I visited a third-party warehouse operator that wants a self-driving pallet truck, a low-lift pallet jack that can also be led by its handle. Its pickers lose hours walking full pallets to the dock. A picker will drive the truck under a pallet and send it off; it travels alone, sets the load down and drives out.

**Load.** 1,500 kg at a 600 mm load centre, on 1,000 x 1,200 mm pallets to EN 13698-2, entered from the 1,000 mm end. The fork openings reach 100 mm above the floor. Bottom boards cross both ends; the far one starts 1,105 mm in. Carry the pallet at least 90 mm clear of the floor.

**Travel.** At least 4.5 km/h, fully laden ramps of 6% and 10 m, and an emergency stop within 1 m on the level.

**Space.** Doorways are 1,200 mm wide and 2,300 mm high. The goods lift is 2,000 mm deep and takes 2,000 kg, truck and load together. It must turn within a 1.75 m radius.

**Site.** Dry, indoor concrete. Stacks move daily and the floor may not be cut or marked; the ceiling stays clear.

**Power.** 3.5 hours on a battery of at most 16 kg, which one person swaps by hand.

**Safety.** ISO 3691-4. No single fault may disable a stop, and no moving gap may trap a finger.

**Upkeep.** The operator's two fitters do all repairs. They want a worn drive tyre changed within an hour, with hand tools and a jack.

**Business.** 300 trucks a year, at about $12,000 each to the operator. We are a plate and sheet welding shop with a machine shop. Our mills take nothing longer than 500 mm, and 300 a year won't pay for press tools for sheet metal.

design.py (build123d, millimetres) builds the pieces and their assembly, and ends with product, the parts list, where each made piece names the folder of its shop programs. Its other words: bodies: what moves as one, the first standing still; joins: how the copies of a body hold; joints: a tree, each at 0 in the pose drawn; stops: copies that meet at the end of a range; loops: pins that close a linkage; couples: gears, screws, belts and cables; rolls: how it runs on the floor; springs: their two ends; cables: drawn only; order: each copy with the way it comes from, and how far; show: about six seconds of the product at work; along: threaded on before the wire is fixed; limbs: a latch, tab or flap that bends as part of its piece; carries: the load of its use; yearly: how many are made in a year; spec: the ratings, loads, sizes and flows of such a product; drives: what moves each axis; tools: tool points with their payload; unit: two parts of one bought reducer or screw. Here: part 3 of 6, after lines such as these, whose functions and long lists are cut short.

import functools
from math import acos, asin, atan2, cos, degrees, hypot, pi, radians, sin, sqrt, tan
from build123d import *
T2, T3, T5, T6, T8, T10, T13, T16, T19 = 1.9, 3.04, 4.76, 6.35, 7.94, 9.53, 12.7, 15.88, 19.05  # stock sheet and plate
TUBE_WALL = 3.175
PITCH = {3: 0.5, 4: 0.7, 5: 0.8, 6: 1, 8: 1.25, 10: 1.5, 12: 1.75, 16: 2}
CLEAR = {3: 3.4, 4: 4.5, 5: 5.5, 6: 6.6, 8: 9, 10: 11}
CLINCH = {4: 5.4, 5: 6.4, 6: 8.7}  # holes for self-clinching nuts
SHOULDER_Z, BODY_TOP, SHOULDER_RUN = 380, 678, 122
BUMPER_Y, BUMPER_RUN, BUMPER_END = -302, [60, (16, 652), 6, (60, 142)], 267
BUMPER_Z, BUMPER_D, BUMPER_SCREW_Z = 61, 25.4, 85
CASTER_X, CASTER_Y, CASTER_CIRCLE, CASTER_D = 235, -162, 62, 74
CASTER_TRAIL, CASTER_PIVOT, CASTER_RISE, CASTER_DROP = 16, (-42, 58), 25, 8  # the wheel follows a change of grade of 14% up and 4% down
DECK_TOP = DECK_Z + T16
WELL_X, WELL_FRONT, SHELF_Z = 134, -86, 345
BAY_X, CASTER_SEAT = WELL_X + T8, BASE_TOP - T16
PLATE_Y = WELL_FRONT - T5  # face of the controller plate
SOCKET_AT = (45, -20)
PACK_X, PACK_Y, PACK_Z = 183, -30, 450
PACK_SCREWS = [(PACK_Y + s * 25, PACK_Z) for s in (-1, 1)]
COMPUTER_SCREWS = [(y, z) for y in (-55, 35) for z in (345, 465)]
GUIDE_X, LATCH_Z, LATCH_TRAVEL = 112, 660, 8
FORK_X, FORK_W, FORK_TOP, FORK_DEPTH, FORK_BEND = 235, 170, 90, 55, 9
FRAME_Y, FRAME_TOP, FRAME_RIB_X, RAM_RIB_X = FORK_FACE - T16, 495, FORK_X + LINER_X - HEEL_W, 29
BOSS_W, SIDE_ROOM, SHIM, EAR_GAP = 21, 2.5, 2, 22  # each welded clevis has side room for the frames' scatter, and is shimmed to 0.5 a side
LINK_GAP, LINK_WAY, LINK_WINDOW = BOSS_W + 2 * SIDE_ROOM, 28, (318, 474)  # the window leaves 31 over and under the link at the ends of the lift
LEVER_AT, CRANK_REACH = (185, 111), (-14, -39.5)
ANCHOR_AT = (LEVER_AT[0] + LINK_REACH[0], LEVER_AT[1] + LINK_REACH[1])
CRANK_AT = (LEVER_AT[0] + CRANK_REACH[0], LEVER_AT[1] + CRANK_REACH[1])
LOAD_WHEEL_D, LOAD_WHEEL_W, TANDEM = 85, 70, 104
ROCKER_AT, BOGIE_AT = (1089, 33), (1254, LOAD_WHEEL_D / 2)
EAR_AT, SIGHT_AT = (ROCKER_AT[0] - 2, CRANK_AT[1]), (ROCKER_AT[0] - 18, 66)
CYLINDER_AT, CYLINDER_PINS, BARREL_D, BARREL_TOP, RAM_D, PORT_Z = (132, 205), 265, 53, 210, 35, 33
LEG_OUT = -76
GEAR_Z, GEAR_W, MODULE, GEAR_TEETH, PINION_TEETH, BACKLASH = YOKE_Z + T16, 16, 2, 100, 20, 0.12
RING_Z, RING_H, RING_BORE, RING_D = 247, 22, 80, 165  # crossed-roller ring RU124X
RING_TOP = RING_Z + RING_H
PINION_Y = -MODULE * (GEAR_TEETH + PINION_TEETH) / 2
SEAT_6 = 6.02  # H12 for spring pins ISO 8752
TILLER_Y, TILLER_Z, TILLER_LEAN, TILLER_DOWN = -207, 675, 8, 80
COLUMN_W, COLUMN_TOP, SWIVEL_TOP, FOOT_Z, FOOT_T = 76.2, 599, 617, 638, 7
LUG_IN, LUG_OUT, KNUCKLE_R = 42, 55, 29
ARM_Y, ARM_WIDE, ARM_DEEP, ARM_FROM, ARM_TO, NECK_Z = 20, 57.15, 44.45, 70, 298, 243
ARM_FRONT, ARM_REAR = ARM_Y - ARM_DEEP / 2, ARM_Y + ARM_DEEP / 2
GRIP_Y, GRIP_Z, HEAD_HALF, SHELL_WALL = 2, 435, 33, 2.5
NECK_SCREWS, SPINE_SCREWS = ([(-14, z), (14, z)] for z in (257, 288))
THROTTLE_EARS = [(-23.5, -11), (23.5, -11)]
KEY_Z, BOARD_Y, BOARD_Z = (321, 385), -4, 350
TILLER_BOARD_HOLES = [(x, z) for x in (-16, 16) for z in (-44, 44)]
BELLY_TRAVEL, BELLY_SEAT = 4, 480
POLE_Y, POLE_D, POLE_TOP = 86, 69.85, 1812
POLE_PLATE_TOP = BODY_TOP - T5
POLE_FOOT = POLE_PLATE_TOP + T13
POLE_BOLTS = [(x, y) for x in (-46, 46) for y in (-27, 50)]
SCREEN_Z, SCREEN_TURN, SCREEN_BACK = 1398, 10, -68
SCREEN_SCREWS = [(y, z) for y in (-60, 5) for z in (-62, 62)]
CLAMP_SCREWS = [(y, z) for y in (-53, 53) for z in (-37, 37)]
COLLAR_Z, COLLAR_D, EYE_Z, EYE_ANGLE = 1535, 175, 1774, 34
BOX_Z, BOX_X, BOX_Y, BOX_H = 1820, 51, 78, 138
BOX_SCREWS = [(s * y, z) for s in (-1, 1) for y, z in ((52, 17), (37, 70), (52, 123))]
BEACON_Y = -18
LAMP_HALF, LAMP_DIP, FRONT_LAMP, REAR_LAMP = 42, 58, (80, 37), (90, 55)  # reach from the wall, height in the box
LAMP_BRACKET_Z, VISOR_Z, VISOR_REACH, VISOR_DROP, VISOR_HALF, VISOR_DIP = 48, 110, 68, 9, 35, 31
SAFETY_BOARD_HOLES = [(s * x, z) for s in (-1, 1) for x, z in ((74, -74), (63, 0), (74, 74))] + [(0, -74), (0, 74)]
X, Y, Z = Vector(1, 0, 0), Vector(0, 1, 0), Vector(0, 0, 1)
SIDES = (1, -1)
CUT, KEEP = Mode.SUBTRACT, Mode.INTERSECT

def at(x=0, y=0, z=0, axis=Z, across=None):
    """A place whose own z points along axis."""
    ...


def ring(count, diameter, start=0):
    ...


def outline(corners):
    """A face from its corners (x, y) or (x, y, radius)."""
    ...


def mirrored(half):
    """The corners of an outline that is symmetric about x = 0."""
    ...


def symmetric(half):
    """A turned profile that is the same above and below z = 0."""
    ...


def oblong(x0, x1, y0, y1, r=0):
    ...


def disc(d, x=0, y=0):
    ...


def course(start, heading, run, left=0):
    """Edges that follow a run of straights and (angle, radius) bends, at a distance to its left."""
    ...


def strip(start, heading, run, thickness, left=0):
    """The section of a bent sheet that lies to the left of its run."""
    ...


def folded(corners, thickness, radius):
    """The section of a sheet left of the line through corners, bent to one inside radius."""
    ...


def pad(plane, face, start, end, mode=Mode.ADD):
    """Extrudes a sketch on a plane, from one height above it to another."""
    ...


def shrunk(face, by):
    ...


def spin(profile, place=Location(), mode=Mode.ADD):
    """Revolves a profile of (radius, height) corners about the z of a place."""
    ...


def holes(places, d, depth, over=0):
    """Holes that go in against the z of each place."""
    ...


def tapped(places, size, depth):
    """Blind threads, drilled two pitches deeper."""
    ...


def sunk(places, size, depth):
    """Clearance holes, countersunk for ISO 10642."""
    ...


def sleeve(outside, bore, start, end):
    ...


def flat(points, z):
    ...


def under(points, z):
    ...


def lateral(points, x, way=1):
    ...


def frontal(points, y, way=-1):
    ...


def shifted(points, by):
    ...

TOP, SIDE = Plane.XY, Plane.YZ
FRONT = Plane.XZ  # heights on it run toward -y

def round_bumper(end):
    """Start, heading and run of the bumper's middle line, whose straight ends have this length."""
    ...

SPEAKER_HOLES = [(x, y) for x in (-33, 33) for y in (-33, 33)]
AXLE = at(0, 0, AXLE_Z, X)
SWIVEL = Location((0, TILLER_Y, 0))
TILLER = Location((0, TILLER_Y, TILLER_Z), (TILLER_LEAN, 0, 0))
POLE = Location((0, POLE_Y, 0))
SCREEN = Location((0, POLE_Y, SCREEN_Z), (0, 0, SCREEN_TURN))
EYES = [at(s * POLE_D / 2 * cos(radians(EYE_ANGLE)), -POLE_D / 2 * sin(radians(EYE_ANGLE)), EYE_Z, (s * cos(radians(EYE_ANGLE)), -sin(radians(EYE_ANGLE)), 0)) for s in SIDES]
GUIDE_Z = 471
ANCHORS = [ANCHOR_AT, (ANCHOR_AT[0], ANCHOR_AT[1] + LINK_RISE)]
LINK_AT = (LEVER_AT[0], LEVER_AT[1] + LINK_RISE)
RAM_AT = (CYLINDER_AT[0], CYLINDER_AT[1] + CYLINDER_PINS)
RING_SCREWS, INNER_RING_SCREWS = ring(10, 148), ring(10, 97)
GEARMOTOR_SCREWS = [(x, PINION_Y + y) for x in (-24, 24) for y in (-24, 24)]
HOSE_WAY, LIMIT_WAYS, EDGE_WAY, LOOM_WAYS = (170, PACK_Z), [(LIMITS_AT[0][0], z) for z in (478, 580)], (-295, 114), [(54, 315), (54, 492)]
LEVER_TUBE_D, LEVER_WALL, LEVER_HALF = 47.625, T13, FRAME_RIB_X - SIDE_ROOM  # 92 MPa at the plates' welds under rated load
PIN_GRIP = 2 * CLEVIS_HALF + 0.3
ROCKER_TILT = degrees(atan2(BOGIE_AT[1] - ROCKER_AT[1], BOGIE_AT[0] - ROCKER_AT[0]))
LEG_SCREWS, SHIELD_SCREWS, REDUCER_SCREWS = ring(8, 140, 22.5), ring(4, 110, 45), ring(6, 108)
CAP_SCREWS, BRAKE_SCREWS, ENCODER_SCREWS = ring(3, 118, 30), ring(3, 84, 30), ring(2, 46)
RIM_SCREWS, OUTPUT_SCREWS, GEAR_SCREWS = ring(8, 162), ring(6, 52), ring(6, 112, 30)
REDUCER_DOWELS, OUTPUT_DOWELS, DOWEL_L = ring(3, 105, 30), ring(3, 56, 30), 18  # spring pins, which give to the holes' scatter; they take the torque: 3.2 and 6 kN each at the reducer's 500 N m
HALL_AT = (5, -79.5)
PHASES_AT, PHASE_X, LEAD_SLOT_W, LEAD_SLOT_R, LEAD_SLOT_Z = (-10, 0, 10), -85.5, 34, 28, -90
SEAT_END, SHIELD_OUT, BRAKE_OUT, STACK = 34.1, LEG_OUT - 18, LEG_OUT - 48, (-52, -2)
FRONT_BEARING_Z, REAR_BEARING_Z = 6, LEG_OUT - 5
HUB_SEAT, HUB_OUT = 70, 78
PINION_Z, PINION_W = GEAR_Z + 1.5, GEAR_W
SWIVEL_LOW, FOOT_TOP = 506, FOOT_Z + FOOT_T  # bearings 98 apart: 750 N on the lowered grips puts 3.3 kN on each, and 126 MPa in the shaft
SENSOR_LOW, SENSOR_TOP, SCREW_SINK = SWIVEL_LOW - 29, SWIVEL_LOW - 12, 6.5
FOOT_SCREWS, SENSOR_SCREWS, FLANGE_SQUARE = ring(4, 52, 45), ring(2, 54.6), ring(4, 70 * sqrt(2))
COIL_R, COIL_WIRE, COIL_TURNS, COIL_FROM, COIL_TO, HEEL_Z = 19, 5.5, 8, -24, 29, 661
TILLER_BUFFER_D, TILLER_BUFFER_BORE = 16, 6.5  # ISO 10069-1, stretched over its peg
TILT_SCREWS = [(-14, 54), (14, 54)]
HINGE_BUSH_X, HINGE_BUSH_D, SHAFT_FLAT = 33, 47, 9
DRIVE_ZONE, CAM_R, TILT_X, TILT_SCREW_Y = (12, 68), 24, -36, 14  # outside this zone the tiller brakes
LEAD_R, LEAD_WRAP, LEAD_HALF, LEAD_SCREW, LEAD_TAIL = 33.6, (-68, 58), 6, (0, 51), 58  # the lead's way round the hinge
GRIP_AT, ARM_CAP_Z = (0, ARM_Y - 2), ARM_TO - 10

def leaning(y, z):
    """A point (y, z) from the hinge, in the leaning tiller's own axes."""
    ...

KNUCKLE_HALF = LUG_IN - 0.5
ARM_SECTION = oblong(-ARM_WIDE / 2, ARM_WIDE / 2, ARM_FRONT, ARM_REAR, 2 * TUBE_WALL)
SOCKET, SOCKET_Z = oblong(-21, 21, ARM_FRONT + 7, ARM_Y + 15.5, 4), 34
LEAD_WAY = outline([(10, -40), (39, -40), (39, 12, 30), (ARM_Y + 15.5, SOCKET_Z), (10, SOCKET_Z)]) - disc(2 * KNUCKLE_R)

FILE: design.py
def knuckle_casting():
    chin = lambda reach: tuple(Vector(-reach, FOOT_TOP - TILLER_Z).rotate(Axis.Z, -TILLER_LEAN - TILLER_DOWN))[:2]
    heel, rear = HEEL_Z - TILLER_Z, ARM_Y + ARM_DEEP / 2
    heel_end = leaning((rear - heel * sin(radians(TILLER_LEAN))) / cos(radians(TILLER_LEAN)), heel)
    with BuildPart() as knuckle:
        pad(SIDE, outline([(0, 0), chin(8), (*chin(27), 3), (ARM_FRONT, 42, 5), (ARM_FRONT, ARM_FROM), (rear, ARM_FROM), heel_end, leaning(20, heel)]), -ARM_WIDE / 2, ARM_WIDE / 2)
        fillet([e for e in knuckle.edges() if e.bounding_box().size.Z > 60], 2 * TUBE_WALL)
        pad(SIDE, disc(2 * KNUCKLE_R), -KNUCKLE_HALF, KNUCKLE_HALF)
        pad(TOP, oblong(-25.2, 25.2, ARM_Y - 18.8, ARM_Y + 18.8, 4), ARM_FROM, ARM_FROM + 15)
        pad(TOP, SOCKET, SOCKET_Z, ARM_FROM + 15, CUT)
        pad(SIDE, LEAD_WAY, -LEAD_HALF - 2, LEAD_HALF + 2, CUT)  # cast channel for the lead and its guide
        holes([at(KNUCKLE_HALF, 0, 0, X)], 45, KNUCKLE_HALF + 29.5)  # spring chamber
        for first, last, r in ((-40, 110, CAM_R), (-40, DRIVE_ZONE[0], CAM_R - 4), (DRIVE_ZONE[1], 110, CAM_R - 4)):  # cam for the tilt switch
            pad(SIDE, outline([(0, 0), *[leaning(*ring(1, 90, -90 - angle)[0]) for angle in (first, (first + last) / 2, last)]]) - disc(2 * r), -KNUCKLE_HALF, TILT_X + 5.5, CUT)
        pad(SIDE, outline([(0, 0), leaning(COIL_R + 3, 1), leaning(COIL_R + 4.5, -10), leaning(40, -17), leaning(0, -60), leaning(-35, -26)]), COIL_TO - 4, KNUCKLE_HALF, CUT)  # clears the spring's leg with the buffers squeezed
    return knuckle.part


def make_knuckle():
    with BuildPart() as knuckle:
        add(knuckle_casting())
        holes([at(-KNUCKLE_HALF, 0, 0, -X)], 24, 13)
        holes([at(-KNUCKLE_HALF, *leaning(COIL_R, 0), -X)], 6, 13)
        holes(frontal(TILT_SCREWS, ARM_FRONT), 5, 8)
        holes([at(KNUCKLE_HALF, 0, 0, X)], HINGE_BUSH_D, KNUCKLE_HALF - HINGE_BUSH_X)
    return knuckle.part


def make_hinge_sleeve():
    with BuildPart() as sleeve:
        spin([(8.015, 0.5 - KNUCKLE_HALF), (8.5, -KNUCKLE_HALF), (11.5, -KNUCKLE_HALF), (12.02, 1 - KNUCKLE_HALF), (12.02, -29.5), (14, -29.5), (14, HINGE_BUSH_X - 0.8), (13.5, HINGE_BUSH_X - 0.3), (8.5, HINGE_BUSH_X - 0.3), (8.015, HINGE_BUSH_X - 0.8)])
    return sleeve.part


def make_hinge_bush():
    r = HINGE_BUSH_D / 2 + 0.03
    with BuildPart() as bush:  # closes the spring chamber and carries that end of the knuckle
        spin([(8.015, HINGE_BUSH_X + 0.5), (8.5, HINGE_BUSH_X), (r - 0.5, HINGE_BUSH_X), (r, HINGE_BUSH_X + 0.8), (r, KNUCKLE_HALF), (8.5, KNUCKLE_HALF), (8.015, KNUCKLE_HALF - 0.5)])
    return bush.part


def make_hinge_pin():
    with BuildPart() as pin:
        spin(symmetric([(0, LUG_OUT - 0.1), (7.2, LUG_OUT - 0.1), (7.98, LUG_OUT - 0.9)]))
        tapped([at(z=s * (LUG_OUT - 0.1), axis=Z * s) for s in SIDES], 8, 14)
    return pin.part


def make_hinge_cap():
    with BuildPart() as cap:
        spin([(4.5, 0), (24, 0), (24, 1.5), (20, 4), (4.5, 4)])
    return cap.part


def make_tiller_arm():
    with BuildPart() as arm:
        pad(TOP, ARM_SECTION, ARM_FROM, ARM_TO)
        pad(TOP, shrunk(ARM_SECTION, TUBE_WALL), ARM_FROM, ARM_TO, CUT)
        holes(frontal(NECK_SCREWS + SPINE_SCREWS, ARM_REAR, 1), CLEAR[5], TUBE_WALL)
    return arm.part


def make_arm_plate():
    face = ARM_REAR - TUBE_WALL
    with BuildPart() as plate:  # takes the head's screws inside the arm
        pad(FRONT, oblong(-21.5, 21.5, ARM_TO - 51, ARM_TO - 1, 3), -face, T6 - face)
        holes(frontal(NECK_SCREWS + SPINE_SCREWS, face, 1), 5, T6)
    return plate.part


def make_arm_cap():
    with BuildPart() as cap:  # holds the lead's strain relief
        pad(TOP, shrunk(ARM_SECTION, TUBE_WALL + 0.1), ARM_CAP_Z - T3, ARM_CAP_Z)
        pad(TOP, oblong(-ARM_WIDE, ARM_WIDE, ARM_REAR - TUBE_WALL - T6, ARM_REAR), ARM_CAP_Z - T3, ARM_CAP_Z, CUT)
        holes(flat([GRIP_AT], ARM_CAP_Z), 14, T3)
    return cap.part


def make_tilt_plate():
    with BuildPart() as plate:
        pad(FRONT, oblong(-22, 22, 45, 66, 3), -ARM_FRONT, T2 - ARM_FRONT)
        holes(frontal(TILT_SCREWS, ARM_FRONT - T2), CLEAR[5], T2)
    return plate.part


# ---------------------------------------------------------------- pole, screen mount and sensor box
ADAPTER_SCREWS = ring(4, 52, 45)
WEB_X = -POLE_D / 2
STRAP_X = WEB_X + 0.8  # the ears spring across this gap and seat on the bracket, which squeezes the pole
STRAP_LOCK = at(POLE_D / 2, 0, 0, X)


def make_pole():
    with BuildPart() as pole:
        spin([(POLE_D / 2 - TUBE_WALL, POLE_FOOT), (POLE_D / 2, POLE_FOOT), (POLE_D / 2, POLE_TOP), (POLE_D / 2 - TUBE_WALL, POLE_TOP)])
        holes(EYES, CLEAR[5], 5, 1)
        holes([POLE.inverse() * SCREEN * at(WEB_X, 0, 0, -X)], 16, 6, 1)  # the screen's lead
        holes([POLE.inverse() * SCREEN * STRAP_LOCK], 5, 5, 1)
    return pole.part


def make_pole_flange():
    with BuildPart() as flange:
        pad(TOP, oblong(-66, 66, -42, 72, 12), POLE_PLATE_TOP, POLE_FOOT)
        holes(flat([(0, 0)], POLE_FOOT), 62, T13)
        holes(flat(POLE_BOLTS, POLE_FOOT), CLEAR[10], T13)
    return flange.part


def make_pole_gusset():
    with BuildPart() as gusset:
        pad(FRONT, outline([(0, 0), (27, 0), (27, 6), (5, 56), (0, 56)]), -T5 / 2, T5 / 2)
    return gusset.part


RING_LOW = COLLAR_Z - 30


def make_collar_ring():
    with BuildPart() as collar:
        spin([(35.15, RING_LOW + 0.5), (35.65, RING_LOW), (40.2, RING_LOW), (41.2, RING_LOW + 1), (41.2, COLLAR_Z - 0.5), (40.7, COLLAR_Z), (35.65, COLLAR_Z), (35.15, COLLAR_Z - 0.5)])
        holes([at(s * 41.2, 0, RING_LOW + 14, X * s) for s in SIDES], 6, 8)
    return collar.part


def make_head_adapter():
    r = POLE_D / 2 - TUBE_WALL - 0.15
    with BuildPart() as adapter:
        spin([(20, EYE_Z - 12), (r - 1, EYE_Z - 12), (r, EYE_Z - 11), (r, POLE_TOP), (POLE_D / 2, POLE_TOP), (POLE_D / 2, BOX_Z - 0.5), (POLE_D / 2 - 0.5, BOX_Z), (20, BOX_Z)])
        holes(EYES, 5, 17)
        tapped(flat(ADAPTER_SCREWS, BOX_Z), 5, 12)
    return adapter.part


def make_screen_bracket():
    foot = SCREEN_BACK + T3
    with BuildPart() as bracket:
        pad(FRONT, folded([(foot, -72), (foot, -50), (WEB_X, -50), (WEB_X, 50), (foot, 50), (foot, 72)], T3, T3), -62, 70)
        for s in SIDES:
            pad(SIDE, oblong(16, 63, *sorted((s * 52.9, s * 73))), SCREEN_BACK - 1, foot + 1, CUT)
        holes(lateral(SCREEN_SCREWS, foot), CLEAR[4], T3)
        holes(lateral(CLAMP_SCREWS, WEB_X), CLINCH[5], T3)
        holes(lateral([(0, 0)], WEB_X), 20, T3)
    return bracket.part


def strap_blank():
    r, leg = POLE_D / 2, -STRAP_X - 2 * T2
    ear = 62 - r - 2 * T2
    with BuildPart() as strap:
        pad(TOP, strip((STRAP_X + T2, 62), -90, [ear, (90, T2), leg, (-180, r + T2), leg, (90, T2), ear], -T2), -50, 50)
        holes(lateral(CLAMP_SCREWS, STRAP_X + T2), CLEAR[5], T2)
    return strap.part


def make_screen_strap():
    with BuildPart() as strap:
        add(strap_blank())
        holes([STRAP_LOCK * Pos(Z=T2)], 6, T2 + 1, 1)
    return strap.part


LAMP_SCREWS = [(x, LAMP_BRACKET_Z) for x in (-22, 22)]
VISOR_SCREWS, USB_WAY = [(x, VISOR_Z) for x in (-18, 18)], 20  # its grommet's 16.4 bore passes a USB-C plug, 12.35 x 6.5 at the overmould
BEACON_CIRCLE, BEACON_BORE, BEACON_LEAD = 46, 30, (0, BEACON_Y + 23.5)
BEACON_SCREWS = shifted(ring(2, BEACON_CIRCLE), (0, BEACON_Y))
CAMERA_SCREWS = shifted(ring(2, 30), (0, BEACON_Y))
SHELF_HEIGHT = 85


def make_box_frame():
    with BuildPart() as frame:
        pad(SIDE, folded([(-BOX_Y, BOX_H - T3), (-BOX_Y, 0), (BOX_Y, 0), (BOX_Y, BOX_H - T3)], T3, T3), -BOX_X, BOX_X)
        for s in SIDES:  # reliefs, then a flange on each side
            pad(TOP, oblong(*sorted((s * (BOX_X - 2 * T3 - 2), s * BOX_X)), 10 - BOX_Y, BOX_Y - 10), 0, T3, CUT)
        pad(FRONT, folded([(-BOX_X, 26), (-BOX_X, 0), (BOX_X, 0), (BOX_X, 26)], T3, T3), 14 - BOX_Y, BOX_Y - 14)
        holes(flat([(0, 0)], T3), 36, T3)
        holes(flat(ADAPTER_SCREWS, T3), CLEAR[5], T3)
        holes(lateral([p for p in BOX_SCREWS if p[1] < 26], BOX_X), CLINCH[4], 2 * BOX_X)
        holes(frontal(LAMP_SCREWS, -BOX_Y), CLINCH[5], 2 * BOX_Y)
        holes(frontal([(0, LAMP_BRACKET_Z)], -BOX_Y), 12, 2 * BOX_Y)
        holes(frontal(VISOR_SCREWS, -BOX_Y), CLINCH[5], T3)
        holes(frontal([(0, VISOR_Z)], -BOX_Y), USB_WAY, T3)
    return frame.part


def make_box_lid():
    with BuildPart() as lid:
        pad(FRONT, folded([(BOX_X, BOX_H - 46), (BOX_X, BOX_H), (-BOX_X, BOX_H), (-BOX_X, BOX_H - 46)], T3, T3), T3 + 1 - BOX_Y, BOX_Y - T3 - 1)
        pad(TOP, oblong(2 * T3 + 1 - BOX_X, BOX_X - 2 * T3 - 1, -BOX_Y, BOX_Y), BOX_H - T3, BOX_H)
        holes(lateral([p for p in BOX_SCREWS if p[1] > 100], BOX_X), CLINCH[4], 2 * BOX_X)
        holes(flat([(0, BEACON_Y)], BOX_H), BEACON_BORE, T3)  # the ceiling camera looks up through the beacon
        holes(flat([BEACON_LEAD], BOX_H), 7, T3)
        holes(flat(BEACON_SCREWS, BOX_H), CLEAR[4], T3)
    return lid.part


def box_side(antenna):
    with BuildPart() as side:
        pad(SIDE, oblong(-BOX_Y, BOX_Y, 0, BOX_H, 5), 0, T3)
        pad(SIDE, oblong(-63, 63, 96, 107, 3), 0, T3, CUT)
        holes(lateral(BOX_SCREWS, T3), CLEAR[4], T3)
        if antenna:
            holes(lateral([(7, 36)], T3), 8.4, T3)
    return side.part


def make_left_box_side():
    return box_side(False)


def make_right_box_side():
    return box_side(True)


def make_camera_shelf():
    with BuildPart() as shelf:
        pad(FRONT, folded([(BOX_X, SHELF_HEIGHT - 25), (BOX_X, SHELF_HEIGHT + T3), (-BOX_X, SHELF_HEIGHT + T3), (-BOX_X, SHELF_HEIGHT - 25)], T3, T3), -66, 48)
        holes(lateral([p for p in BOX_SCREWS if 26 < p[1] < 100], BOX_X), CLINCH[4], 2 * BOX_X)
        holes(flat(CAMERA_SCREWS, SHELF_HEIGHT + T3), CLEAR[4], T3)
        holes(flat([(0, 28)], SHELF_HEIGHT + T3), 36, T3)
    return shelf.part


def stirrup(half, reach, rise, height, screws, way):
    """A U whose back lies on y = 0 and whose arms reach toward -y, to a pivot."""
    with BuildPart() as bracket:
        pad(TOP, folded([(half + T3, -reach - 20), (half + T3, 0), (-half - T3, 0), (-half - T3, -reach - 20)], T3, T3), -60, 60)
        pad(SIDE, outline([(0, height / 2), (-16, height / 2), (-reach - 11, rise + 11, 10), (-reach - 11, rise - 11, 10), (-16, -height / 2), (0, -height / 2)]), -60, 60, KEEP)
        holes(lateral([(-reach, rise)], half + T3), CLEAR[5], 2 * (half + T3))
        holes(frontal([(x, 0) for x, z in screws], -T3), CLEAR[5], T3)
        holes(frontal([(0, 0)], -T3), way, T3)
    return bracket.part


def make_front_lamp_bracket():
    return stirrup(LAMP_HALF, FRONT_LAMP[0], FRONT_LAMP[1] - LAMP_BRACKET_Z, 36, LAMP_SCREWS, 12)


def make_rear_lamp_bracket():
    return stirrup(LAMP_HALF, REAR_LAMP[0], REAR_LAMP[1] - LAMP_BRACKET_Z, 36, LAMP_SCREWS, 12)


def make_visor_bracket():
    return stirrup(VISOR_HALF, VISOR_REACH, -VISOR_DROP, 38, VISOR_SCREWS, USB_WAY)


CRADLE_REACH, DEPTH_CAMERA_SCREWS = 54, ring(2, 45)


def make_camera_cradle():
    """About its pivot; the depth camera sits on its -y face."""
    with BuildPart() as cradle:
        pad(TOP, folded([(-VISOR_HALF, 11), (-VISOR_HALF, -CRADLE_REACH), (VISOR_HALF, -CRADLE_REACH), (VISOR_HALF, 11)], T3, T3), -11, 11)
        pad(SIDE, oblong(-80, 11, -11, 11, 10), -40, 40, KEEP)
        holes(lateral([(0, 0)], VISOR_HALF), CLINCH[5], 2 * VISOR_HALF)
        holes(frontal(DEPTH_CAMERA_SCREWS, -CRADLE_REACH), CLEAR[3], T3)
        pad(FRONT, oblong(-9, 9, -5, 5, 3), CRADLE_REACH - T3, CRADLE_REACH, CUT)  # the USB-C plug passes
    return cradle.part


# ---------------------------------------------------------------- boards
BOARD_T = 1.6
SAFETY_BOARD, TILLER_BOARD = (160, 160), (42, 98)
SAFETY_PLUGS = {name: (x, z) for x, column in ((-73, {"drives": -58, "computer": -43, "edge": -29, "scanner": -6, "speed": 16, "tiller": 34, "signals": 56}),
                                               (73, {"supply": -62, "contactor": -47, "stops": -29, "panel": -8, "mode": 16, "lift": 37, "sensors": 56})) for name, z in column.items()}
TILLER_PLUGS = {"bus": (0, -38), "throttle": (0, 44), "left": (16, 6), "right": (-16, 6)}


def bare_board(size, mounts, d):
    with BuildPart() as board:
        pad(TOP, oblong(-size[0] / 2, size[0] / 2, -size[1] / 2, size[1] / 2), 0, BOARD_T)
        holes(flat(mounts, BOARD_T), d, BOARD_T)
    return board.part


def make_safety_board():
    return bare_board(SAFETY_BOARD, SAFETY_BOARD_HOLES, 3.2)


def make_tiller_board():
    return bare_board(TILLER_BOARD, TILLER_BOARD_HOLES, 3.2)


# ---------------------------------------------------------------- standard parts
def hexagon(across_flats):
    return outline(ring(6, across_flats / cos(pi / 6)))


def screw(d, length, head, key):
    top = max(c[1] for c in head)
    with BuildPart() as part:
        spin([(0, -length), (d / 2 - 0.1 * d, -length), (d / 2, 0.1 * d - length), *head, (0, top)])
        pad(TOP, hexagon(key), top - 0.4 * d, top, CUT)
    return part.part


def cap_screw(d, length):
    r, key = {3: (2.75, 2.5), 4: (3.5, 3), 5: (4.25, 4), 6: (5, 5), 8: (6.5, 6), 10: (8, 8)}[d]
    return screw(d, length, [(d / 2, 0), (r, 0), (r, 0.9 * d), (r - 0.1 * d, d)], key)


def button_screw(d, length):
    r, key = {3: (2.85, 2), 4: (3.8, 2.5), 5: (4.75, 3), 6: (5.25, 4), 8: (7, 5)}[d]
    return screw(d, length, [(d / 2, 0), (r, 0), (r, 0.08 * d), (0.8 * r, 0.36 * d), (0.48 * r, 0.55 * d)], key)


def sunk_screw(d, length):
    return screw(d, length, [(d / 2, -0.62 * d), (1.12 * d, 0)], d - 2)


def tapping_screw(d, length):
    return screw(d, length, [(d / 2, 0), (0.95 * d, 0), (0.95 * d, 0.48 * d), (0.64 * d, 0.83 * d)], 0.6 * d)


def nut(d, across_flats, height):
    with BuildPart() as part:
        pad(TOP, hexagon(across_flats), 0, height)
        holes([at(z=height)], d, height)
    return part.part


def clinch_nut(d):
    outside, height = {4: (7.9, 2), 5: (8.7, 2), 6: (11, 4)}[d]
    with BuildPart() as part:
        spin([(d / 2, -0.9), (CLINCH[d] / 2, -0.9), (CLINCH[d] / 2, 0), (outside / 2, 0), (outside / 2, height), (d / 2, height)])
    return part.part


def dowel(d, length):
    with BuildPart() as part:
        spin([(0, 0), (0.4 * d, 0), (d / 2, 0.1 * d), (d / 2, length - 0.1 * d), (0.4 * d, length), (0, length)])
    return part.part


def e_clip():
    with BuildPart() as part:
        spin([(6, 0), (11.5, 0), (11.5, 1.3), (6, 1.3)])
        pad(TOP, oblong(0, 12, -5.1, 5.1), 0, 1.3, CUT)
    return part.part


def parallel_key(width):
    with BuildPart() as part:
        pad(TOP, oblong(-8, 8, -width / 2, width / 2, width / 2), -0.6 * width, 0.4 * width)
    return part.part

BEARINGS = {"6002": (15, 20.4, 32, 9), "6005": (25, 32, 47, 12), "6006": (30, 38.2, 55, 13), "6204": (20, 28.6, 47, 14), "61824": (120, 130, 150, 16)}
inner_ring = lambda name: sleeve(BEARINGS[name][1], BEARINGS[name][0], 0, BEARINGS[name][3])
outer_ring = lambda name: sleeve(BEARINGS[name][2], BEARINGS[name][1] + 0.6, 0, BEARINGS[name][3])


def make_top_bearing_inner():
    with BuildPart() as inner:
        add(inner_ring("6006"))
        chamfer(inner.edges().filter_by(GeomType.CIRCLE).group_by(SortBy.RADIUS)[0], 1.1)  # its corners clear the shaft's fillet
    return inner.part


def threaded(places, d, depth, male=False, pitch=None):
    """A unit's threads, for the product's list."""
    return [{"male": male, "d": d, "pitch": pitch or PITCH[d], "from": tuple(p.position), "to": tuple((p * Pos(Z=-depth)).position)} for p in places]


# ---------------------------------------------------------------- bought units of the drives
def make_stator():
    with BuildPart() as stator:
        spin([(30, STACK[0]), (31, STACK[0]), (31, STACK[0] - 12, 3), (44, STACK[0] - 12, 3), (44, STACK[0]), (50, STACK[0]), (50, STACK[1]), (44, STACK[1]), (44, STACK[1] + 6, 2), (31, STACK[1] + 6, 2), (31, STACK[1]), (30, STACK[1])])
    return stator.part


def make_reducer_case():
    with BuildPart() as case:
        spin([(11.3, 20), (44.98, 20), (44.98, SEAT_END), (64, SEAT_END), (64, SEAT_END + 8), (48, SEAT_END + 8), (48, 63), (33.2, 63), (33.2, 44.7), (11.3, 44.7)])
        holes(flat(REDUCER_SCREWS, SEAT_END + 8), CLEAR[5], 8)
        holes(flat(REDUCER_DOWELS, SEAT_END + 8), SEAT_6, 8)
    return case.part


def keyed_hub(outside, keyway, start, end):
    d, _, width = keyway
    with BuildPart() as hub:
        add(sleeve(outside, d, start, end))
        pad(TOP, oblong(-width / 2, width / 2, 0, d / 2 + 0.4 * width + 0.2), start, end, CUT)
    return hub.part


def make_reducer_output():
    with BuildPart() as flange:
        spin([(0, 45), (33, 45), (33, 63.3), (36, 63.3), (36, HUB_SEAT), (0, HUB_SEAT)])
        holes(flat(OUTPUT_SCREWS, HUB_SEAT), 8, 13)
        holes(flat(OUTPUT_DOWELS, HUB_SEAT), SEAT_6, 12)
    return flange.part


def make_brake():
    with BuildPart() as brake:
        spin([(6.5, BRAKE_OUT), (48, BRAKE_OUT, 1), (48, SHIELD_OUT), (15.2, SHIELD_OUT), (15.2, BRAKE_OUT + 2), (6.5, BRAKE_OUT + 2)])
        holes(under(BRAKE_SCREWS, BRAKE_OUT), CLEAR[4], SHIELD_OUT - BRAKE_OUT)
        holes(under(ENCODER_SCREWS, BRAKE_OUT), 3, 8)
    return brake.part


def make_encoder():
    with BuildPart() as encoder:
        spin([(0, BRAKE_OUT - 14), (19, BRAKE_OUT - 14, 2), (19, BRAKE_OUT - 2), (27, BRAKE_OUT - 2), (27, BRAKE_OUT), (8.2, BRAKE_OUT), (8.2, BRAKE_OUT - 11.5), (0, BRAKE_OUT - 11.5)])
        holes(under(ENCODER_SCREWS, BRAKE_OUT - 2), CLEAR[3], 2)
    return encoder.part


def make_phase_grommet():
    with BuildPart() as grommet:
        pad(TOP, oblong(-LEAD_SLOT_W / 2, LEAD_SLOT_W / 2, 55, 61), LEAD_SLOT_Z, LEG_OUT)
        holes([at(x, 61, PHASE_X, Y) for x in PHASES_AT], 6.5, 6)
        holes([at(HALL_AT[0], 61, HALL_AT[1], Y)], 3, 6)
    return grommet.part


def make_slewing_inner():
    with BuildPart() as inner:
        add(sleeve(122, RING_BORE, RING_Z, RING_TOP))
        holes(flat(INNER_RING_SCREWS, RING_TOP), 5, RING_H)
    return inner.part


def make_slewing_outer():
    with BuildPart() as outer:
        add(sleeve(RING_D, 122.3, RING_Z, RING_TOP))
        holes(flat(RING_SCREWS, RING_TOP), CLEAR[5], RING_H)
        holes(flat(RING_SCREWS, RING_TOP), 9.5, 5.4)
    return outer.part


def make_gearmotor():
    with BuildPart() as motor:
        spin([(9.2, -8), (24, -8), (24, 0), (28, 0), (28, 70), (28.5, 70), (28.5, 150), (22, 150), (22, 172, 3), (0, 172), (0, 20), (9.2, 20)])
        pad(TOP, oblong(-28.5, 28.5, -28.5, 28.5, 4), 0, 8)
        holes([at(z=20)], 18.4, 28)
        holes(flat(shifted(GEARMOTOR_SCREWS, (0, -PINION_Y)), 8), CLEAR[5], 8)
    return motor.part


def make_gearmotor_shaft():
    """About the pinion's underside, with its key."""
    with BuildPart() as shaft:
        spin([(0, 0.2), (6.99, 0.2), (6.99, PINION_W), (9, PINION_W), (9, DECK_TOP + 19.8 - PINION_Z), (0, DECK_TOP + 19.8 - PINION_Z)])
        pad(TOP, oblong(0, 9, -2.49, 2.49), 1, PINION_W - 1)
        holes([at(z=0.2, axis=-Z)], 5, 14)
    return shaft.part


def make_power_pack():
    x = BAY_X
    with BuildPart() as pack:
        pad(TOP, oblong(x, PACK_X + 31, PACK_Y - 38, PACK_Y + 38, 3), PACK_Z - 25, PACK_Z + 25)
        spin([(0, -95), (38, -95, 10), (38, -25), (0, -25)], Pos(PACK_X, PACK_Y, PACK_Z))  # tank
        spin([(0, 25), (40, 25), (40, 130), (34, 130), (34, 145, 4), (0, 145)], Pos(PACK_X, PACK_Y, PACK_Z))  # motor
        spin([(0, 0), (11, 0), (11, 14), (0, 14)], at(HOSE_WAY[0], PACK_Y + 38, PACK_Z, Y))  # port G1/4
        holes(lateral(PACK_SCREWS, x, -1), 8, 16)
    return pack.part


def make_oil_fitting():
    with BuildPart() as fitting:
        spin([(3, -7), (6.58, -7), (6.58, 0), (7, 0), (7, 24), (3, 24)])
        pad(TOP, hexagon(19), 0, 16)  # houses the hose-burst valve, and stands out of the lug for the spanner
        holes([at(z=24)], 6, 31)
    return fitting.part


RACE_Z, CASTER_BRIDGE, CASTER_CROWN, CASTER_SPRING_Y = 150, 82, 140, 5
CASTER_ARM = Vector(CASTER_TRAIL, CASTER_D / 2) - Vector(*CASTER_PIVOT)
CASTER_SWING = [degrees(asin((CASTER_ARM.Y + rise) / CASTER_ARM.length) - asin(CASTER_ARM.Y / CASTER_ARM.length)) for rise in (-CASTER_DROP, CASTER_RISE)]
CASTER_STOP_R, CASTER_STOP_ANGLE = 30, 20


def make_caster_stem():
    with BuildPart() as stem:
        spin([(0, CASTER_CROWN), (6, CASTER_CROWN), (6, RACE_Z + 0.2), (38, RACE_Z + 0.2), (38, CASTER_SEAT), (0, CASTER_SEAT)])
        holes(flat(ring(6, CASTER_CIRCLE, 7), CASTER_SEAT), 6, CASTER_SEAT - RACE_Z)
    return stem.part


def make_caster_fork():
    y, z = CASTER_PIVOT
    stop = shifted(ring(1, 2 * CASTER_STOP_R, CASTER_STOP_ANGLE), CASTER_PIVOT)[0]
    with BuildPart() as fork:
        pad(FRONT, folded([(25.5, 40), (25.5, CASTER_CROWN + 4), (-25.5, CASTER_CROWN + 4), (-25.5, 40)], 4, 1), -30, 60)
        pad(SIDE, outline([(-28, RACE_Z), (y - 10, z - 9, 8), (y + 14, z - 9, 8), (-3, 62, 8), (28, 130), (28, RACE_Z)]), -26, 26, KEEP)
        pad(TOP, disc(56), CASTER_CROWN + 4, RACE_Z)
        pad(TOP, disc(30, 0, CASTER_SPRING_Y), CASTER_CROWN - 4, CASTER_CROWN)
        holes([at(z=RACE_Z)], 12.2, RACE_Z - CASTER_CROWN)
        pad(SIDE, disc(10, y, z), -25.5, 25.5)
        for s in SIDES:
            pad(SIDE, disc(8, *stop), *sorted((s * 17, s * 25.5)))
    return fork.part


def make_caster_arm():
    """The trailing arm; a slot in each cheek ends its swing on the fork's pegs."""
    y, z = CASTER_PIVOT
    play = degrees(0.2 / CASTER_STOP_R)
    first, last = CASTER_STOP_ANGLE - CASTER_SWING[1] + play, CASTER_STOP_ANGLE - CASTER_SWING[0] - play
    ends = [shifted(ring(1, 2 * CASTER_STOP_R, angle), CASTER_PIVOT)[0] for angle in (first, last)]
    with BuildPart() as arm:
        pad(SIDE, outline([(y - 9, z - 7, 7), (CASTER_TRAIL - 4, 24, 9), (CASTER_TRAIL + 14, 32, 9), (27, CASTER_BRIDGE), (-22, CASTER_BRIDGE), (y - 9, z + 8, 7)]), -21, 21)
        pad(TOP, oblong(-16, 16, -60, 40), 0, CASTER_BRIDGE - 4, CUT)
        pad(TOP, disc(30, 0, CASTER_SPRING_Y), CASTER_BRIDGE, CASTER_BRIDGE + 4)
        pad(SIDE, disc(12, CASTER_TRAIL, CASTER_D / 2), -21, 21)
        holes(lateral([CASTER_PIVOT], 21), 10.1, 42)
        pad(SIDE, strip(ends[0], first + 90, [(last - first, CASTER_STOP_R)], 8.4, -4.2), -21, 21, CUT)
        holes(lateral(ends, 21), 8.4, 42)
    return arm.part


def make_caster_wheel():
    with BuildPart() as wheel:
        spin(symmetric([(6.05, 15.8), (12, 15.8), (12, 12), (27, 12), (27, 15), (CASTER_D / 2, 15, 4)]))
    return wheel.part


def make_angle_sensor():
    with BuildPart() as sensor:
        spin([(14.1, SENSOR_LOW), (30.5, SENSOR_LOW, 1), (30.5, SWIVEL_LOW), (22, SWIVEL_LOW), (22, SENSOR_TOP), (14.1, SENSOR_TOP)])
        holes(under(SENSOR_SCREWS, SENSOR_LOW), CLEAR[3], SWIVEL_LOW - SENSOR_LOW)
    return sensor.part


def make_angle_sensor_hub():
    with BuildPart() as hub:
        add(sleeve(28.1, 20, SENSOR_LOW, SENSOR_TOP))
        pad(TOP, oblong(-6, 6, SHAFT_FLAT, 11), SENSOR_LOW, SENSOR_TOP)
    return hub.part


def make_swivel_nut():
    with BuildPart() as part:
        spin([(12.5, SWIVEL_LOW - 7), (19, SWIVEL_LOW - 7), (19, SWIVEL_LOW - 1.7), (16, SWIVEL_LOW), (12.5, SWIVEL_LOW)])
        for turn in (0, 90, 180, 270):
            pad(TOP, oblong(17, 20, -2.5, 2.5).rotate(Axis.Z, turn), SWIVEL_LOW - 7, SWIVEL_LOW, CUT)
    return part.part


def make_tiller_spring():
    """About the hinge: a left-hand coil, one leg in the knuckle's end wall and one in the foot."""
    with BuildPart() as spring:
        coil = Edge.make_helix((COIL_TO - COIL_FROM) / COIL_TURNS, COIL_TO - COIL_FROM, COIL_R, lefthand=True).moved(at(COIL_FROM, 0, 0, X))
        sweep(Plane(coil @ 0, z_dir=coil % 0) * disc(COIL_WIRE), coil, is_frenet=True)
        spin([(0, -15), (COIL_WIRE / 2 - 0.1, -15), (COIL_WIRE / 2 - 0.1, 1.5), (0, 1.5)], at(COIL_FROM, COIL_R, -1, X))
        spin([(0, FOOT_Z + 1 - TILLER_Z), (COIL_WIRE / 2 - 0.1, FOOT_Z + 1 - TILLER_Z), (COIL_WIRE / 2 - 0.1, 2), (0, 2)], at(COIL_TO, COIL_R, 0))
    return spring.part


def make_tiller_buffer():
    return sleeve(TILLER_BUFFER_D, TILLER_BUFFER_BORE, 0, HEEL_Z - FOOT_TOP)


def make_tilt_switch():
    """Under the knuckle's cam; it conducts only while the lobe covers it."""
    with BuildPart() as switch:
        pad(TOP, oblong(TILT_X - 4, TILT_X + 4, -4, 25, 1), FOOT_TOP, TILLER_Z - CAM_R - 1)
        sunk(flat([(TILT_X, TILT_SCREW_Y)], TILLER_Z - CAM_R - 1), 3, 5)
    return switch.part


THROTTLE_TURN, THROTTLE_HALF = 30, HEAD_HALF + 0.6
THROTTLE_ENDS = [at(s * (THROTTLE_HALF + 29), 0, 0, X * s) for s in SIDES]


def throttle_finger(angle=0):
    return oblong(0, 12, -1.5, 1.5).rotate(Axis.Z, 90 + angle)


def make_throttle_unit():
    with BuildPart() as unit:
        pad(SIDE, oblong(-15, 15, -17, 17), -18, 18)
        pad(FRONT, oblong(-27.5, 27.5, -17, -6), GRIP_Y - BOARD_Y - BOARD_T, GRIP_Y - BOARD_Y)
        holes(frontal(THROTTLE_EARS, BOARD_Y - GRIP_Y), 3.2, BOARD_T)
        pad(TOP, oblong(7, 13, -5, 5), 17, GUIDE_Z - 3 - BELLY_TRAVEL - GRIP_Z)  # belly switch
        holes([at(18, 0, 0, X)], 8.1, 36)
        for face in (throttle_finger(THROTTLE_TURN), throttle_finger(-THROTTLE_TURN), outline([(0, 0), *[ring(1, 26, 90 + a)[0] for a in (-THROTTLE_TURN - 6, 0, THROTTLE_TURN + 6)]])):
            pad(SIDE, face, -2.2, 2.2, CUT)
    return unit.part


def make_throttle_shaft():
    end = THROTTLE_HALF + 29
    with BuildPart() as shaft:
        pad(SIDE, disc(8), -end, end)
        for s in SIDES:
            pad(SIDE, oblong(-5, 5, 3, 5), *sorted((s * HEAD_HALF, s * end)), CUT)
        pad(SIDE, throttle_finger(), -2, 2)
        holes(THROTTLE_ENDS, 3, 9)
    return shaft.part


def make_belly_spring():
    return sleeve(8, 6.4, 0, BELLY_SEAT - GRIP_Z - 17)


def make_rocker_switch():
    with BuildPart() as switch:
        pad(TOP, oblong(-3.9, 3.9, -2.4, 2.4), -17.1, -11)
        pad(TOP, oblong(-9.5, 9.5, -6.35, 6.35), -11, 0)
        pad(TOP, oblong(-10.5, 10.5, -7.5, 7.5), 0, 2)
        pad(FRONT, outline([(-8.3, 2), (8.3, 2), (8.3, 5), (0, 3.8), (-8.3, 5)]), -5, 5)
        pad(FRONT, outline(mirrored([(9.5, -8), (10.1, -SHELL_WALL - 0.1)])), -3, 3)  # barbs
    return switch.part


# ---------------------------------------------------------------- bought electrics
BATTERY_HALF, BATTERY_Y = WELL_X - 2, (WELL_FRONT + 10, 41)
LATCH_Y, LATCH_SPRING_L = (BATTERY_Y[0] + 3, -48), 30
LATCH_SPRING = at(0, LATCH_Y[1] - 12, LATCH_Z, Y)


def make_battery():
    with BuildPart() as battery:
        pad(TOP, oblong(-BATTERY_HALF, BATTERY_HALF, *BATTERY_Y, 10), SHELF_Z, BODY_TOP + 4)
        chamfer(battery.faces().sort_by(Axis.Z)[-1].edges(), 3)
        chamfer(battery.faces().sort_by(Axis.Z)[0].edges(), 6)
        pad(FRONT, outline(mirrored([(90, BODY_TOP), (74, 726, 26)])), 7, 33)
        pad(FRONT, outline(mirrored([(74, BODY_TOP + 4), (62, 713, 14)])), 0, 40, CUT)
        for y in (14, 24):  # grooves along the handle
            pad(FRONT, oblong(-95, 95, BODY_TOP + 6, 730) - outline(mirrored([(88.5, BODY_TOP), (73, 724.5, 24.5)])), y, y + 2, CUT)
        mouth = Plane((*SOCKET_AT, SHELF_Z))
        pad(mouth, oblong(-20, 20, -43, 43, 3), 0, 9, CUT)
        loft([mouth.offset(z) * oblong(-14 - more, 14 + more, -22 - more, 22 + more, 3) for z, more in ((9, 4), (15, 0), (24.2, 0))], ruled=True, mode=CUT)  # funnel for the socket
        pad(TOP, oblong(-40.2, 40.2, LATCH_Y[0], LATCH_Y[1] + LATCH_TRAVEL), LATCH_Z - 10.1, BODY_TOP - 5.9, CUT)  # the latch's ways
        pad(TOP, oblong(-15.2, 15.2, BATTERY_Y[0], LATCH_Y[0]), LATCH_Z - 10.1, LATCH_Z + 0.1, CUT)
        for s in SIDES:
            pad(TOP, oblong(*sorted((s * 32.8, s * 40.2)), -64.2, LATCH_TRAVEL - 51.8), BODY_TOP - 6, BODY_TOP + 4, CUT)
        holes([LATCH_SPRING * Pos(Z=LATCH_SPRING_L)], 8.4, LATCH_SPRING_L)
    return battery.part


def make_battery_latch():
    """Squeezed toward the carrying handle, it draws its bolt out of the strike."""
    with BuildPart() as latch:
        pad(FRONT, outline(mirrored([(40, BODY_TOP - 6), (40, 716, 10)])), 52, 64)
        pad(FRONT, outline(mirrored([(33, BODY_TOP - 6), (33, 709, 4)])), 52, 64, CUT)
        pad(TOP, oblong(-40, 40, *LATCH_Y), LATCH_Z - 10, BODY_TOP - 6)
        pad(SIDE, outline([(LATCH_Y[0], LATCH_Z - 10), (BATTERY_Y[0] - 1, LATCH_Z - 10), (BATTERY_Y[0] - 7, LATCH_Z - 1), (BATTERY_Y[0] - 7, LATCH_Z), (LATCH_Y[0], LATCH_Z)]), -15, 15)
        holes([LATCH_SPRING * Pos(Z=12)], 8.4, 12)
    return latch.part


def make_battery_socket():
    with BuildPart() as socket:
        pad(TOP, oblong(-13.8, 13.8, -21.8, 21.8, 3), -22, 24)
        chamfer(socket.faces().sort_by(Axis.Z)[-1].edges(), 2)
        pad(TOP, oblong(-16, 16, -39, 39, 3), 0, 4)
        holes(flat([(0, -31), (0, 31)], 4), CLEAR[4], 4)
    return socket.part


def footed(size, foot, mounts, terminals):
    """A unit on a 2 mm foot with screw holes, and its terminals and plugs (x, y, across)."""
    with BuildPart() as unit:
        pad(TOP, oblong(-foot[0] / 2, foot[0] / 2, -foot[1] / 2, foot[1] / 2, 4), 0, 2)
        pad(TOP, oblong(-size[0] / 2, size[0] / 2, -size[1] / 2, size[1] / 2, 5), 2, size[2])
        for x, y, d in terminals:
            pad(TOP, disc(d, x, y), size[2], size[2] + 8)
        holes(flat(mounts, 2), CLEAR[4], 2)
    return unit.part


def cased(size, mounts, d):
    """A box that is screwed on from behind."""
    with BuildPart() as unit:
        pad(TOP, oblong(-size[0] / 2, size[0] / 2, -size[1] / 2, size[1] / 2, 4), 0, size[2])
        holes(under(mounts, 0), d, 10)
    return unit.part


def centred(points):
    middle = [sum(v) / len(points) for v in zip(*points)]
    return middle, [(middle[0] - a, b - middle[1]) for a, b in points]


COMPUTER_FRONT = -65
COMPUTER_PORTS = {"screen": (-163, 352), "ceiling": (-151, 372), "depth": (-163, 392), "antenna": (-151, 412), "bus": (-163, 432), "supply": (-151, 452)}


def make_computer():
    with BuildPart() as computer:
        add(cased((110, 140, 48), centred(COMPUTER_SCREWS)[1], 4))
        for x in range(-44, 45, 11):  # cooling fins
            pad(TOP, oblong(x - 3, x + 3, -70, 70), 40, 48, CUT)
        ports = {name: IN_BAY(centred(COMPUTER_SCREWS)[0]).inverse() * at(x, COMPUTER_FRONT, z, -Y) for name, (x, z) in COMPUTER_PORTS.items()}  # toward the cover
        pad(Plane(ports.pop("depth")), oblong(-6.25, 6.25, -2.56, 2.56), -2, 0, CUT)  # USB-A socket, 12.5 x 5.12
        holes(ports.values(), 11, 2)
    return computer.part


def make_limit_switch():
    with BuildPart() as switch:
        pad(TOP, oblong(-20, 20, -9, 9, 2), 0, 4)
        pad(TOP, oblong(-9, 9, -9, 9, 2), 4, 10)
        holes(flat([(-14, 0), (14, 0)], 4), CLEAR[4], 4)
    return switch.part


def panel_device(head, barrel=22, behind=38):
    with BuildPart() as device:
        spin([(0, -behind), (barrel / 2 - 1, -behind), (barrel / 2 - 1, -14), (barrel / 2, -14), (barrel / 2, head[0][1]), *head, (0, head[-1][1])])
    return device.part


def make_stop_button():
    return panel_device([(14, 2), (14, 9), (9, 9), (9, 17), (18, 19), (18, 28, 4), (10, 30)])


def make_stop_collar():
    with BuildPart() as collar:
        spin([(11.2, 0), (33, 0), (31, 13, 2), (25, 13, 2), (23, 2), (11.2, 2)])
    return collar.part


def make_push_button():
    return panel_device([(14.5, 0), (14.5, 9), (12.5, 11), (11, 11), (11, 20, 2), (6, 20)])


def make_speaker():
    with BuildPart() as speaker:
        pad(TOP, oblong(-41, 41, -41, 41, 5), 0, 4)
        spin([(0, -30), (16, -30), (16, -14), (27.5, -5), (27.5, 0), (0, 0)])
        for y in range(-24, 25, 8):
            half = sqrt(30**2 - y**2)
            pad(TOP, oblong(-half, half, y - 1.5, y + 1.5, 1.5), 2.5, 4, CUT)
        holes(flat(SPEAKER_HOLES, 4), CLEAR[4], 4)
    return speaker.part


def make_grommet():
    with BuildPart() as grommet:
        spin([(3, -T8 - 1.5), (7, -T8 - 1.5), (7, -T8), (6, -T8), (6, 0), (9, 0), (9, 2.5, 2), (3, 2.5)])
    return grommet.part


def cable_bush(hole, length, head=1.5):
    with BuildPart() as bush:
        spin([(hole / 2 - 1.8, -length - 1), (hole / 2, -length - 1), (hole / 2, 0), (hole / 2 + 1.5, 0), (hole / 2 + 1.5, head), (hole / 2 - 1.8, head)])
    return bush.part


def make_lead_grip():
    with BuildPart() as grip:
        spin([(2.5, -T3 - 4), (7, -T3 - 4), (7, 0), (8.5, 0), (8.5, 2), (2.5, 2)])
    return grip.part


def make_contact_edge():
    path = Wire(course(*round_bumper(BUMPER_END)))
    with BuildPart() as edge:
        sweep(Plane(path @ 0, z_dir=path % 0) * disc(BUMPER_D), path)
        pad(TOP, strip(*round_bumper(BUMPER_END + 5), 20, 2), -T5 / 2, T5 / 2, CUT)
    return edge.part


def make_scanner():
    with BuildPart() as scanner:
        pad(TOP, oblong(-20, 20, -19, 19, 3), 0, 66)
        pad(TOP, oblong(-13, 13, -10, 8, 2), 64.5, 66, CUT)
        spin([(0, 0), (17, 0), (14.5, 21), (17, 21), (17, 26, 2), (0, 26)], at(0, -19, 30, -Y))  # mirror hood and its end cap
        holes(under([(0, -12), (0, 12)], 0), 4, 10)
    return scanner.part


SCREEN_FRONT, SCREEN_EDGES, SCREEN_HALF = SCREEN_BACK - 42, (-202, 32), 98
SCREEN_SEAM, CASE_EAR = SCREEN_BACK - 18, 6
CASE_SCREWS = lateral([(y, s * (SCREEN_HALF - 7)) for y in (SCREEN_EDGES[0] + 7, SCREEN_EDGES[1] - 7) for s in SIDES], SCREEN_SEAM - CASE_EAR, -1)


def make_screen():
    y0, y1 = SCREEN_EDGES
    with BuildPart() as screen:
        pad(SIDE, oblong(y0, y1, -SCREEN_HALF, SCREEN_HALF, 14), SCREEN_FRONT, SCREEN_BACK)
        fillet([e for e in screen.edges() if e.bounding_box().size.X < 1], 5)
        pad(SIDE, oblong(y0 + 10, y1 - 10, 17 - SCREEN_HALF, SCREEN_HALF - 17, 3), SCREEN_FRONT, SCREEN_FRONT + 3, CUT)
        case = oblong(y0, y1, -SCREEN_HALF, SCREEN_HALF, 14)
        pad(SIDE, case - shrunk(case, 0.8), SCREEN_SEAM - 0.5, SCREEN_SEAM + 0.5, CUT)  # seam of the two halves
        holes([p * Pos(Z=30) for p in CASE_SCREWS] + [p * Pos(Z=-2 * CASE_EAR) for p in CASE_SCREWS], 16, 30)  # each corner is cut back to an ear
        holes(CASE_SCREWS, 4, 2 * CASE_EAR)
        holes(lateral(SCREEN_SCREWS, SCREEN_BACK), 4, 10)
    return screen.part


def make_screen_glass():
    with BuildPart() as glass:
        pad(SIDE, oblong(SCREEN_EDGES[0] + 11.2, SCREEN_EDGES[1] - 11.2, 18.2 - SCREEN_HALF, SCREEN_HALF - 18.2, 2), SCREEN_FRONT + 1, SCREEN_FRONT + 3)
    return glass.part


LENS_Z = 38
oval = lambda a, b, z: Pos(Z=z) * Face(Wire(Edge.make_ellipse(a, b)))


def make_lamp():
    """About its pivot; it shines along z."""
    with BuildPart() as lamp:
        loft([oval(a, b, z) for a, b, z in ((16, 13, -25), (28, 23, -18), (37, 31, 0), (40, 33, 22), (41, 34, LENS_Z))])
        pad(SIDE, disc(20), -LAMP_HALF, LAMP_HALF)
        extrude(oval(35, 28, LENS_Z - 4), amount=4, dir=Z, mode=CUT)
        extrude(oval(45, 38, LENS_Z - 8) - oval(39.7, 32.7, LENS_Z - 8), amount=1, dir=Z, mode=CUT)  # seam of the bezel
        for s in SIDES:  # two reflectors
            spin([(0, 0), (15, 0), (12, -9, 12), (4, -15), (0, -15)], Pos(s * 16, 0, LENS_Z - 4), CUT)
        holes([at(s * LAMP_HALF, 0, 0, X * s) for s in SIDES], 5, 10)
    return lamp.part


def make_lamp_lens():
    with BuildPart() as lens:
        extrude(oval(35, 28, LENS_Z - 4), amount=3, dir=Z)
    return lens.part


def make_depth_camera():
    with BuildPart() as camera:
        pad(TOP, oblong(-45, 45, -12.5, 12.5, 12), 0, 25)
        for x in (-30, -8, 20, 32):
            holes([at(x, 0, 25)], 9, 1)
        holes(under(DEPTH_CAMERA_SCREWS, 0), 3, 7)
        pad(TOP, oblong(-4.17, 4.17, -1.28, 1.28, 1.2), 0, 6.2, CUT)  # USB-C socket, 8.34 x 2.56
    return camera.part


def make_ceiling_camera():
    with BuildPart() as camera:
        add(cased((40, 40, 42), ring(2, 30), 4))
        spin([(0, 42), (13, 42), (13, 72), (14, 72), (14, 95), (12, 95), (12, 94), (0, 94.5)])
    return camera.part


def make_beacon():
    with BuildPart() as beacon:
        spin([(BEACON_BORE / 2, 0), (29, 0), (27, 40), (BEACON_BORE / 2, 40)])
        holes(under(ring(2, BEACON_CIRCLE), 0), 4, 10)
    return beacon.part


def make_beacon_cap():
    with BuildPart() as cap:
        spin([(BEACON_BORE / 2, 40), (38, 40), (38, 43), (26, 48), (19, 48), (19, 46), (BEACON_BORE / 2, 46)])
    return cap.part


def make_beacon_window():
    with BuildPart() as window:
        pad(TOP, disc(38), 46, 48)
    return window.part


# ---------------------------------------------------------------- places of the copies
def pair(x, thickness):
    """A plate's two places, at x from the middle on either side."""
    return [Pos(X=x), Pos(X=-x - thickness)]


def within(frames, places):
    return [frame * place for frame in frames for place in places]


def at_yz(point):
    return Pos(0, *point)


HERE = Location()
FORKS = [Pos(X=s * FORK_X) for s in SIDES]
INWARD = lambda point, x=0: [at(s * (FORK_X - x), *point, X * -s) for s in SIDES]
CLEVIS_AT = [ANCHOR_AT, CRANK_AT, EAR_AT, ANCHORS[1], LINK_AT]
CLEVIS_BUSHES = [p for point in CLEVIS_AT for p in INWARD(point)]
CLEVIS_PINS = [at(s * (FORK_X + way * PIN_GRIP / 2), *point, X * s * way, Z * lift) for point, way, lift in zip(CLEVIS_AT, (1, -1, 1, 1, -1), (1, 1, 1, -1, -1)) for s in SIDES]
LINK_SHIMS = [p * at(z=s * (LINK_GAP / 2 - SHIM), axis=Z * s) for point in (*ANCHORS, LINK_AT, CRANK_AT) for p in INWARD(point) for s in SIDES]
ROCKERS = within(FORKS, [at_yz(ROCKER_AT) * Rot(ROCKER_TILT, 0, 0)])
LOAD_WHEELS = within(FORKS, [at(0, BOGIE_AT[0] + s * TANDEM / 2, BOGIE_AT[1], X) for s in (-1, 1)])
LOAD_BEARINGS = within(LOAD_WHEELS, [at(z=s * (LOAD_WHEEL_W / 2 - 14), axis=Z * s) for s in SIDES])
LEVER_PINS = [at(s * (FRAME_RIB_X + T10), *LEVER_AT, X * s) for s in SIDES]
LEVER_BUSHES = [at(s * (LEVER_HALF - depth), *LEVER_AT, X * s) for depth in (45.5, 15) for s in SIDES]
CYLINDER = at_yz(CYLINDER_AT)
CYLINDER_PIVOTS = [at(RAM_RIB_X + T10, *point, X) for point in (CYLINDER_AT, RAM_AT)]
WHEEL_BEARINGS = [AXLE * Pos(Z=z) for z in (-34, 18)]
ROTOR_BEARINGS = [AXLE * Pos(Z=z) for z in (FRONT_BEARING_Z, REAR_BEARING_Z)]
TOP_BEARING, SWIVEL_BEARING = (SWIVEL * Pos(Z=z) for z in (SWIVEL_TOP - 13, SWIVEL_LOW))
HINGE = Location((0, TILLER_Y, TILLER_Z))
PINION = Location((0, PINION_Y, PINION_Z), (0, 0, 180 / PINION_TEETH))
THROTTLE = TILLER * Pos(0, GRIP_Y, GRIP_Z)
HINGE_ENDS = [at(s * LUG_OUT, TILLER_Y, TILLER_Z, X * s) for s in SIDES]
ON_PLATE = lambda point, height=0: at(point[0], PLATE_Y - height, point[1], -Y)
IN_BAY = lambda point: at(-BAY_X, *point, -X, -Y)
